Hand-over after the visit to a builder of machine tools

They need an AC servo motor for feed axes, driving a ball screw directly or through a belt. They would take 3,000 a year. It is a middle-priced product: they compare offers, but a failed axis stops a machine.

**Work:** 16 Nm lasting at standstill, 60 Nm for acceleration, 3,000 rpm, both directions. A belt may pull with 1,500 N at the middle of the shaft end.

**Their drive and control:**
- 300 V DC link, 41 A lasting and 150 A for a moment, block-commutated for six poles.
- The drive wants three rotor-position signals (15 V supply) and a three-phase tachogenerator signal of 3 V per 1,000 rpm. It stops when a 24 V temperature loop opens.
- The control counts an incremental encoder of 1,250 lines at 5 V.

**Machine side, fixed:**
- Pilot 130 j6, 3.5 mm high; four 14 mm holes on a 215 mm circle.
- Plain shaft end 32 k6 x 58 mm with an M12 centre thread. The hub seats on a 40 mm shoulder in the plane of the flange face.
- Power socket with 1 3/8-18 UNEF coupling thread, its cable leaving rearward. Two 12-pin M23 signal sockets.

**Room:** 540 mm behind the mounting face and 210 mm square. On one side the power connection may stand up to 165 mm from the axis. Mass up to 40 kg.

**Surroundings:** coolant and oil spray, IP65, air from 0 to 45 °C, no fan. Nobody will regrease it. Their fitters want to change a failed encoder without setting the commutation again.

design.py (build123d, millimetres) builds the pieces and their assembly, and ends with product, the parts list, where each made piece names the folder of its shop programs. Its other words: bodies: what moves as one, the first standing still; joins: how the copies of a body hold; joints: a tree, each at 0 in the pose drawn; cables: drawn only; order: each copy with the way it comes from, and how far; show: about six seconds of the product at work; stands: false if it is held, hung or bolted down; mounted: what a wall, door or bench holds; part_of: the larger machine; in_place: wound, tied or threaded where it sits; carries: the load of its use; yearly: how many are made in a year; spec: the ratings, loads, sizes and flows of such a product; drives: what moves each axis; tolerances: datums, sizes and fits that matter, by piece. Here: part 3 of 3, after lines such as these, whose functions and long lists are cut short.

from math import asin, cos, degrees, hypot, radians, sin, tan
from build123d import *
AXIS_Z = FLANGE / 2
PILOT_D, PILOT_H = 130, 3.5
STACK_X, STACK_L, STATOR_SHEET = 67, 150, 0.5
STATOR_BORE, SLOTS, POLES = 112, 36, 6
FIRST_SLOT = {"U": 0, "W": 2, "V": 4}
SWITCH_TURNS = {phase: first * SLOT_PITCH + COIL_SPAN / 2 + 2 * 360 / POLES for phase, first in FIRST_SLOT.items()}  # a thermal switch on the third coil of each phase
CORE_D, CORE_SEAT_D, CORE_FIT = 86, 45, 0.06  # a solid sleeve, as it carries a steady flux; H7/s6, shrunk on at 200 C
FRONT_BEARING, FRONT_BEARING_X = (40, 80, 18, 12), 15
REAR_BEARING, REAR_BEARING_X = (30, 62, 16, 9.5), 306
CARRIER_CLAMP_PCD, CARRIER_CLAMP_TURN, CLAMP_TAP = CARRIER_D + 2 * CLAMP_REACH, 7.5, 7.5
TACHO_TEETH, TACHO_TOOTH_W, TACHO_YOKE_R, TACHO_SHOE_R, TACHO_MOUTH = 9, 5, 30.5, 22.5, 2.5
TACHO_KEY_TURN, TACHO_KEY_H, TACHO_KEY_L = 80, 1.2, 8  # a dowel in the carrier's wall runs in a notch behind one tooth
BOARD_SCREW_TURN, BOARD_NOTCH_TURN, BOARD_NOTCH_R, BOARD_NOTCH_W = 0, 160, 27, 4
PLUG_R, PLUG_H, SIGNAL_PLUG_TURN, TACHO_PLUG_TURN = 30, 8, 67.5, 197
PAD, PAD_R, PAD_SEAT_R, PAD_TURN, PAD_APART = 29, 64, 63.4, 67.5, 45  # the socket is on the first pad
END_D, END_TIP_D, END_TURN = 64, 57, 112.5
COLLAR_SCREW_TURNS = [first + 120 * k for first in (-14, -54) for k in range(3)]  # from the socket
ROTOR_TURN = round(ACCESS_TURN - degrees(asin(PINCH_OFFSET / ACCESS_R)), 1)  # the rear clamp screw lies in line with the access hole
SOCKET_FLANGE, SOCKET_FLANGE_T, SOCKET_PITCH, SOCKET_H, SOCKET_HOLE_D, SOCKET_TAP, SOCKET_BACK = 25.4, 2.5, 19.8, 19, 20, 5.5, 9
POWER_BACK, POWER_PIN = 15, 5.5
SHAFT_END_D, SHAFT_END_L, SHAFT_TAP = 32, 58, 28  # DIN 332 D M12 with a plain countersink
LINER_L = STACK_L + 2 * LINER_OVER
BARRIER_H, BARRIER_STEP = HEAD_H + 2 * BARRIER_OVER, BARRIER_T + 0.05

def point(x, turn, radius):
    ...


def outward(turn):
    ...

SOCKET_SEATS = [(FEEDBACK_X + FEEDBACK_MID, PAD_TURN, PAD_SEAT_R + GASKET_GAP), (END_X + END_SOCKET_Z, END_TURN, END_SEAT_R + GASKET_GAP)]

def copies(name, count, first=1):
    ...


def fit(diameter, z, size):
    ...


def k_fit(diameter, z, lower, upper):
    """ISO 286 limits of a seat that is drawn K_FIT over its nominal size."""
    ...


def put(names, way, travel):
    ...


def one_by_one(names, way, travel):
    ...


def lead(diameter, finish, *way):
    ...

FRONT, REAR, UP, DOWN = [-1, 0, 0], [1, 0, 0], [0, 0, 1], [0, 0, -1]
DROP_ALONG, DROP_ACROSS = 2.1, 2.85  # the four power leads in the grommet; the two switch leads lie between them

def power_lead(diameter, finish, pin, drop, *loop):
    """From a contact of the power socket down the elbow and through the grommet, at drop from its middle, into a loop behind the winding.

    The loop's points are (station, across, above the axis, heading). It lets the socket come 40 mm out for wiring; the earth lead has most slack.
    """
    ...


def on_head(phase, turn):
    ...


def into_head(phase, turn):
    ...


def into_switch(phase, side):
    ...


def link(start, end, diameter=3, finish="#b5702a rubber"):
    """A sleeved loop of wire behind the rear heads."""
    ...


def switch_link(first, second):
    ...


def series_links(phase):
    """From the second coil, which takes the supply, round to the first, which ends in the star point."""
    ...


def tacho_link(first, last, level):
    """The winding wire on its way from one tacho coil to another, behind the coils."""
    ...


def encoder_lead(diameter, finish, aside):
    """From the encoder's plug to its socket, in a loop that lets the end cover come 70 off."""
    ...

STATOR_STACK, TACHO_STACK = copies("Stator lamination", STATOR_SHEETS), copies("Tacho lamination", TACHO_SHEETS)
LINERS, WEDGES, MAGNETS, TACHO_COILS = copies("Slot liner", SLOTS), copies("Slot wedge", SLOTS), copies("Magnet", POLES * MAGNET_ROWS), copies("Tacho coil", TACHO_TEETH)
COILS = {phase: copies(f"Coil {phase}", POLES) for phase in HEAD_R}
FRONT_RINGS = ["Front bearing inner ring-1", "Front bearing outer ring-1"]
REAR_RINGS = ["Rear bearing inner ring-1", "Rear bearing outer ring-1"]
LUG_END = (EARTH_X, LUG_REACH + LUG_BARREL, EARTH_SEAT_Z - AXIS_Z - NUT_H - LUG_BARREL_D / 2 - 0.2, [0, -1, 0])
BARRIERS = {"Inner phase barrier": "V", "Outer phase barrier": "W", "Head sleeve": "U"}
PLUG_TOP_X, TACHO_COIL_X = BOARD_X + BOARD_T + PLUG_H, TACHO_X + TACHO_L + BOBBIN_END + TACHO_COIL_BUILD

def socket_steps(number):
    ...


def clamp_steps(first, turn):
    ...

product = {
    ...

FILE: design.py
    # screws, set screws and nuts that have no lock washer are set with thread locker, which is not listed as a join
    "joins": [
        *[[a, b, "weld"] for a, b in zip(STATOR_STACK, STATOR_STACK[1:])],  # TIG seams along the six notches
        *[[sheet, "Housing-1", "glue"] for sheet in STATOR_STACK],  # the hot housing goes over the stack, which is wet with epoxy
        *[[liner, STATOR_STACK[0], "glue"] for liner in LINERS],
        *[[wedge, liner, "glue"] for wedge, liner in zip(WEDGES, LINERS)],
        *[[coil, LINERS[(FIRST_SLOT[phase] + k * SLOTS // POLES) % SLOTS], "glue"] for phase in COILS for k, coil in enumerate(COILS[phase])],
        *[[barrier, COILS[phase][0], "glue"] for name, phase in BARRIERS.items() for barrier in copies(name, 2)],
        *[[switch, COILS[phase][2], "glue"] for switch, phase in zip(copies("Thermal switch", 3), SWITCH_TURNS)],
        ["Rotor core-1", "Shaft-1", "press"],
        *[[magnet, "Rotor core-1", "glue"] for magnet in MAGNETS],  # a comb holds their pitch and skew; they are magnetised after banding
        *[["Bandage-1", under, "glue"] for under in MAGNETS + copies("Rotor end plate", 2)],
        [FRONT_RINGS[0], "Shaft-1", "press"],
        [REAR_RINGS[0], "Shaft-1", "press"],
        ["Shaft seal-1", "Front shield-1", "press"],
        ["Shaft circlip-1", "Shaft-1", "snap"],
        ["Bore circlip-1", "Front shield-1", "snap"],
        *[[ring, "Tacho hub-1", "glue"] for ring in copies("Magnet ring", 2)],
        *[[sheet, "Tacho carrier-1", "glue"] for sheet in TACHO_STACK],  # epoxy, cured at 120 C before the board goes on, so the carrier stays shrunk on the stack
        *[[a, b, "glue"] for a, b in zip(TACHO_STACK, TACHO_STACK[1:])],  # bonded and cured under pressure on a mandrel
        ["Tacho bobbin-1", TACHO_STACK[0], "glue"],
        ["Tacho bobbin-2", TACHO_STACK[-1], "glue"],
        *[[coil, "Tacho bobbin-1", "glue"] for coil in TACHO_COILS],
        ["Tacho dowel-1", "Tacho carrier-1", "press"],
        ["Ring dowel-1", "Rear shield-1", "press"],
        ["Coupling-1", "Shaft-1", "clamp"],
        ["Coupling-1", "Encoder shaft-1", "clamp"],
        ["Lead grommet-1", "Housing-1", "press"],
        # only the headers are soldered; each is drawn as one piece with its plug, which pulls out
        ["Signal plug-1", "Hall board-1", "solder"],
        ["Tacho plug-1", "Hall board-1", "solder"],
        *[[stud, "Housing-1", "press"] for stud in copies("Drive stud", 2)],  # their heads hold the rating plate down
    ],
    "joints": [{"name": "shaft", "type": "hinge", "on": "frame", "moves": "rotor", "at": [FRONT_BEARING_X, 0, AXIS_Z], "axis": REAR}],
    # 150 A puts at most an estimated 230 kA/m on the magnets, 270 under the slot mouths; their knee lies at an estimated 283 kA/m at 0 C, the lowest ambient
    # all 18 coils and 18 magnets drive; one of each is named
    "drives": [{"joint": "shaft", "by": ["Coil U-1", "Magnet-1"], "rated": 16, "peak": 60, "speed": 18000, "brake": False}],
    # Supplies, all from the drive and the control in their cabinet:
    #   300 V DC link, block-commutated, 41 A lasting and 150 A for a moment: power socket, 6 mm2 FEP leads U, V and W, laced to the winding heads;
    #     six coils in series a phase, in alternating sense, with W reversed, in star
    #   earth: power socket, 6 mm2 lead, earth stud in the housing; the shell is bonded to the pin, the elbow to the housing by its bare rim
    #   24 V 10 mA monitoring loop that stops the drive: power socket, two white leads, laced to the links behind the heads, three thermal switches in series
    #   15 V 50 mA: feedback socket, nine-core lead, Hall board; it returns three Hall signals and the tacho's phases and star point (3 V per 1000 rpm)
    #   5 V 0.1 A: encoder socket, red and black leads, encoder; a six-core lead returns A, B and index with their inverses
    "cables": [
        power_lead(4, "black rubber", (POWER_PIN, POWER_PIN), (-DROP_ALONG, DROP_ACROSS),
                   (266.4, DROP_ACROSS, 58, DOWN), (266.4, 16, 45, [0, 1, 0]), (266.4, 29.5, 59, UP), into_head("U", 68)),
        power_lead(4, "blue rubber", (-POWER_PIN, POWER_PIN), (-DROP_ALONG, -DROP_ACROSS),
                   (266.4, -DROP_ACROSS, 52, DOWN), (268, -17, 37, [0, -1, 0]), (265, -31, 44, [-3, -3, 4]), into_head("V", 125)),
        power_lead(4, "red rubber", (-POWER_PIN, -POWER_PIN), (DROP_ALONG, -DROP_ACROSS),
                   (270.6, -DROP_ACROSS, 59, DOWN), (274, -17, 44, [1, -6, 0]), (271, -30, 54, [-2, -1, 3]), into_head("W", 116)),
        power_lead(4, "#9ab52a rubber", (POWER_PIN, -POWER_PIN), (DROP_ALONG, DROP_ACROSS),
                   (270.6, DROP_ACROSS, 55, DOWN), (275, 20, 38, [1, 4, 0]), (281, 38, 56, [1, 0, 8]), LUG_END),
        *[cable for phase in COILS for cable in series_links(phase)],
        link(on_head("U", 16), on_head("W", 32)), link(on_head("W", 36), on_head("V", 52)),  # star point
        power_lead(1.5, "white rubber", (0, 1.5), (-0.9, 0), (267.6, 0, 44, DOWN), (273, -13, 32, [1, -2, 0]), (278, -44, 36, [0, -3, 2]), into_switch("U", -1)),
        power_lead(1.5, "white rubber", (0, -1.5), (0.9, 0), (269.4, 0, 50, DOWN), (278, -12, 37, [1, -3, -1]), (266.2, -54, 25, [-1, -2, -3]), (267, -60, 1, DOWN), into_switch("V", 1)),
        switch_link("U", "W"), switch_link("W", "V"),
        lead(3, "grey rubber", (point(SOCKET_SEATS[0][0], PAD_TURN, SOCKET_SEATS[0][2] - SOCKET_BACK), outward(PAD_TURN + 180)),
             (point(SOCKET_SEATS[0][0] + 10, PAD_TURN, 45.5), REAR), (point(PLUG_TOP_X - 2, PAD_TURN, 48), REAR), (point(PLUG_TOP_X + 2, PAD_TURN, 49), REAR),
             (point(PLUG_TOP_X + 11.5, PAD_TURN, 39.5), outward(PAD_TURN + 180)), (point(PLUG_TOP_X, SIGNAL_PLUG_TURN, PLUG_R), FRONT)),
        lead(2, "yellow rubber", (point(TACHO_COIL_X, BOARD_NOTCH_TURN, BOARD_NOTCH_R), REAR), (point(PLUG_TOP_X, BOARD_NOTCH_TURN, BOARD_NOTCH_R), REAR),
             (point(PLUG_TOP_X + 9, (BOARD_NOTCH_TURN + TACHO_PLUG_TURN) / 2, BOARD_NOTCH_R), outward((BOARD_NOTCH_TURN + TACHO_PLUG_TURN) / 2 + 90)),
             (point(PLUG_TOP_X, TACHO_PLUG_TURN, PLUG_R), FRONT)),
        *[tacho_link(k, k + 3, k % 3) for k in range(3, TACHO_TEETH)],  # three coils in series a phase
        tacho_link(0, 1, 3), tacho_link(1, 2, 3),  # star point
        tacho_link(2, 4, 4), tacho_link(3, 4, 3), tacho_link(5, 4, 3),  # tails to the four-core lead
        encoder_lead(1.2, "red rubber", 2.1), encoder_lead(1.2, "black rubber", -2.1), encoder_lead(2.8, "grey rubber", 0),
    ],
    "order": [
        {"group": "stator", "steps": [
            {"put": STATOR_STACK[:1]}, *one_by_one(STATOR_STACK[1:], REAR, 2),
            put(LINERS, REAR, LINER_L),
            # the inserting machine draws coils and wedges in with one stroke; the heads are then pressed into their tiers
            put(WEDGES, REAR, LINER_L), *[{"put": [coil], "in_place": "wound"} for phase in "UWV" for coil in COILS[phase]],
            put([f"{name}-1" for name in BARRIERS], FRONT, BARRIER_H + 2), put([f"{name}-2" for name in BARRIERS], REAR, BARRIER_H + 2),
            put(copies("Thermal switch", 3), REAR, 10)]},
        {"group": "rotor", "steps": [
            {"put": ["Shaft-1"]}, put("Rotor core-1", REAR, 360), put("Rotor end plate-1", FRONT, 130), put("Rotor end plate-2", REAR, 210),
            put(copies("End plate screw", 4), FRONT, 140), put(copies("End plate screw", 4, 5), REAR, 215),
            *[step for k in range(POLES) for step in one_by_one(MAGNETS[k::POLES], outward(ROTOR_TURN + (k + 0.5) * 360 / POLES), 30)],
            {"put": ["Bandage-1"], "in_place": "wound"},
            put(copies("Balancing screw", 2), FRONT, 20), put(copies("Balancing screw", 2, 3), REAR, 20),  # balanced in both planes on its journals
            put(REAR_RINGS, REAR, 115)]},
        {"group": "drive end", "steps": [
            {"put": ["Front shield-1"]}, put(FRONT_RINGS, REAR, 32), put("Bore shim-1", REAR, 12), put("Bore circlip-1", REAR, 12), put("Front O-ring-1", REAR, 25),
            put("@rotor", REAR, 105), put("Shaft shim-1", FRONT, 78), put("Shaft circlip-1", FRONT, 78), put("Shaft seal-1", FRONT, 72)]},
        {"group": "rear end", "steps": [
            {"put": ["Rear shield-1"]}, put("Ring dowel-1", REAR, 12), put("Wave spring-1", FRONT, 40), put("Rear O-ring-1", FRONT, 12)]},
        {"group": "tacho rotor", "steps": [{"put": ["Tacho hub-1"]}, put("Magnet ring-1", FRONT, 18), put("Magnet ring-2", REAR, 18)]},  # both rings are then magnetised in line
        {"group": "board", "steps": [{"put": ["Hall board-1"]}, put(["Signal plug-1", "Tacho plug-1"], REAR, 10)]},
        {"group": "tacho core", "steps": [{"put": TACHO_STACK[:1]}, *one_by_one(TACHO_STACK[1:], REAR, 2),
                                          put("Tacho bobbin-1", FRONT, 8), put("Tacho bobbin-2", REAR, 8), {"put": TACHO_COILS, "in_place": "wound"}]},
        {"group": "tacho stator", "steps": [{"put": ["Tacho carrier-1"]}, put("Tacho dowel-1", outward(TACHO_KEY_TURN), 12), put("@tacho core", REAR, 28),
                                            put("@board", REAR, 10), put(copies("Board screw", 3), REAR, 15)]},
        {"group": "coupling", "steps": [{"put": ["Coupling-1"]}, put(copies("Coupling screw", 2), outward(ROTOR_TURN), 20)]},
        {"group": "feedback ring", "steps": [{"put": ["Feedback housing-1"]}, *socket_steps(1)]},
        {"group": "end cap", "steps": [{"put": ["End cover-1"]}, *socket_steps(2)]},
        {"put": ["Housing-1"]}, put("@stator", REAR, 270),
        # the leads are led up through grommet and elbow and wired to the socket; their loops are dressed and laced while the rear end is still open
        put("Earth screw-1", UP, 30), *one_by_one(["Earth nut-1", "Earth lug-1", "Earth washer-1", "Earth nut-2"], DOWN, 20), put("Lead grommet-1", UP, 15),
        put("Elbow gasket-1", UP, 15), put("Power elbow-1", UP, 20), put(["Elbow screw-2", "Elbow screw-3"], UP, 62),
        # the two rear screws go into their pockets from the side, and take a ball-end key at 12 degrees
        {"put": ["Elbow screw-1"], "path": [[0, 0, 11], [0, 15, 0]]}, {"put": ["Elbow screw-4"], "path": [[0, 0, 11], [0, -15, 0]]},
        put("Power socket gasket-1", REAR, 10), put(["Power socket-1", "Power socket insert-1"], REAR, 25), put(copies("Power socket screw", 4), REAR, 35),
        put("@drive end", FRONT, 405), put(copies("Front shield screw", 4), FRONT, 40),
        put("@rear end", REAR, 135), put(copies("Lock washer", 4), REAR, 30), put(copies("Rear shield screw", 4), REAR, 55),
        put("@tacho rotor", REAR, 85), put("Hub set screw-1", outward(ROTOR_TURN), 20),
        put("@tacho stator", REAR, 92), *clamp_steps(1, CARRIER_CLAMP_TURN),  # the carrier is turned to time the commutation and clamped, then the trimmers are set
        put("Feedback O-ring-1", REAR, 95), put("@feedback ring", REAR, 95), put("Feedback O-ring-2", REAR, 60), put("Feedback cover-1", REAR, 60),
        put(copies("Cover sealing washer", 4), REAR, 12), put(copies("Cover screw", 4), REAR, 90),
        put("@coupling", REAR, 12),
        put("Adapter O-ring-1", REAR, 40), put("Encoder adapter-1", REAR, 45), put(copies("Adapter screw", 4), REAR, 62),
        put(["Encoder body-1", "Encoder shaft-1"], REAR, 25), *clamp_steps(4, END_TURN + 60),
        put("Plug sealing washer-1", outward(ROTOR_TURN), 15), put("Access plug-1", outward(ROTOR_TURN), 20),  # once the rear hub is clamped through its hole
        put("End cover O-ring-1", REAR, 40), put("@end cap", REAR, 55),
        *[put(f"Collar set screw-{k + 1}", outward(END_TURN + turn), 12) for k, turn in enumerate(COLLAR_SCREW_TURNS)],
        put("Rating plate-1", UP, 10), put(copies("Drive stud", 2), UP, 10),
    ],
    "show": [{"move": {"shaft": 1080}, "seconds": 1.5}, {"move": {"shaft": 1440}, "seconds": 2, "steady": True}, {"move": {"shaft": 1530}, "seconds": 0.7}, {"move": {"shaft": 0}, "seconds": 1.8}],
    # shaft end k6, bearing seats k5, pilot j6
    "tolerances": {
        "Shaft": {"features": [k_fit(SHAFT_END_D, -SHAFT_END_L / 2, 0.002, 0.018), k_fit(FRONT_BEARING[0], FRONT_BEARING_X + FRONT_BEARING[2] / 2, 0.002, 0.013),
                               k_fit(REAR_BEARING[0], REAR_BEARING_X + REAR_BEARING[2] / 2, 0.002, 0.011)]},
        "Front shield": {"features": [fit(PILOT_D, -PILOT_H / 2, [-0.011, 0.014]), fit(FRONT_BEARING[1], FRONT_BEARING_X + FRONT_BEARING[2] / 2, "H7")]},
        "Rotor core": {"features": [fit(CORE_SEAT_D, STACK_L / 2, "H7")]},
    },
    "stands": False,
    "mounted": ["Front shield-1"],
    "part_of": "machine tool feed axis",
    "carries": [{"on": ["Shaft-1"], "newtons": 1500}],  # belt pull
    # the volts are the winding's; board and encoder have 15 V and 5 V through their own sockets
    "spec": {"grams": 39000, "size": [565, 190, 244], "ip": 65, "volts": 300, "mates": [["Front shield-1", "PCD 215"], ["Shaft-1", "M12"]],
             "loads": [{"joint": "shaft", "newton_metres": 60}]},
}
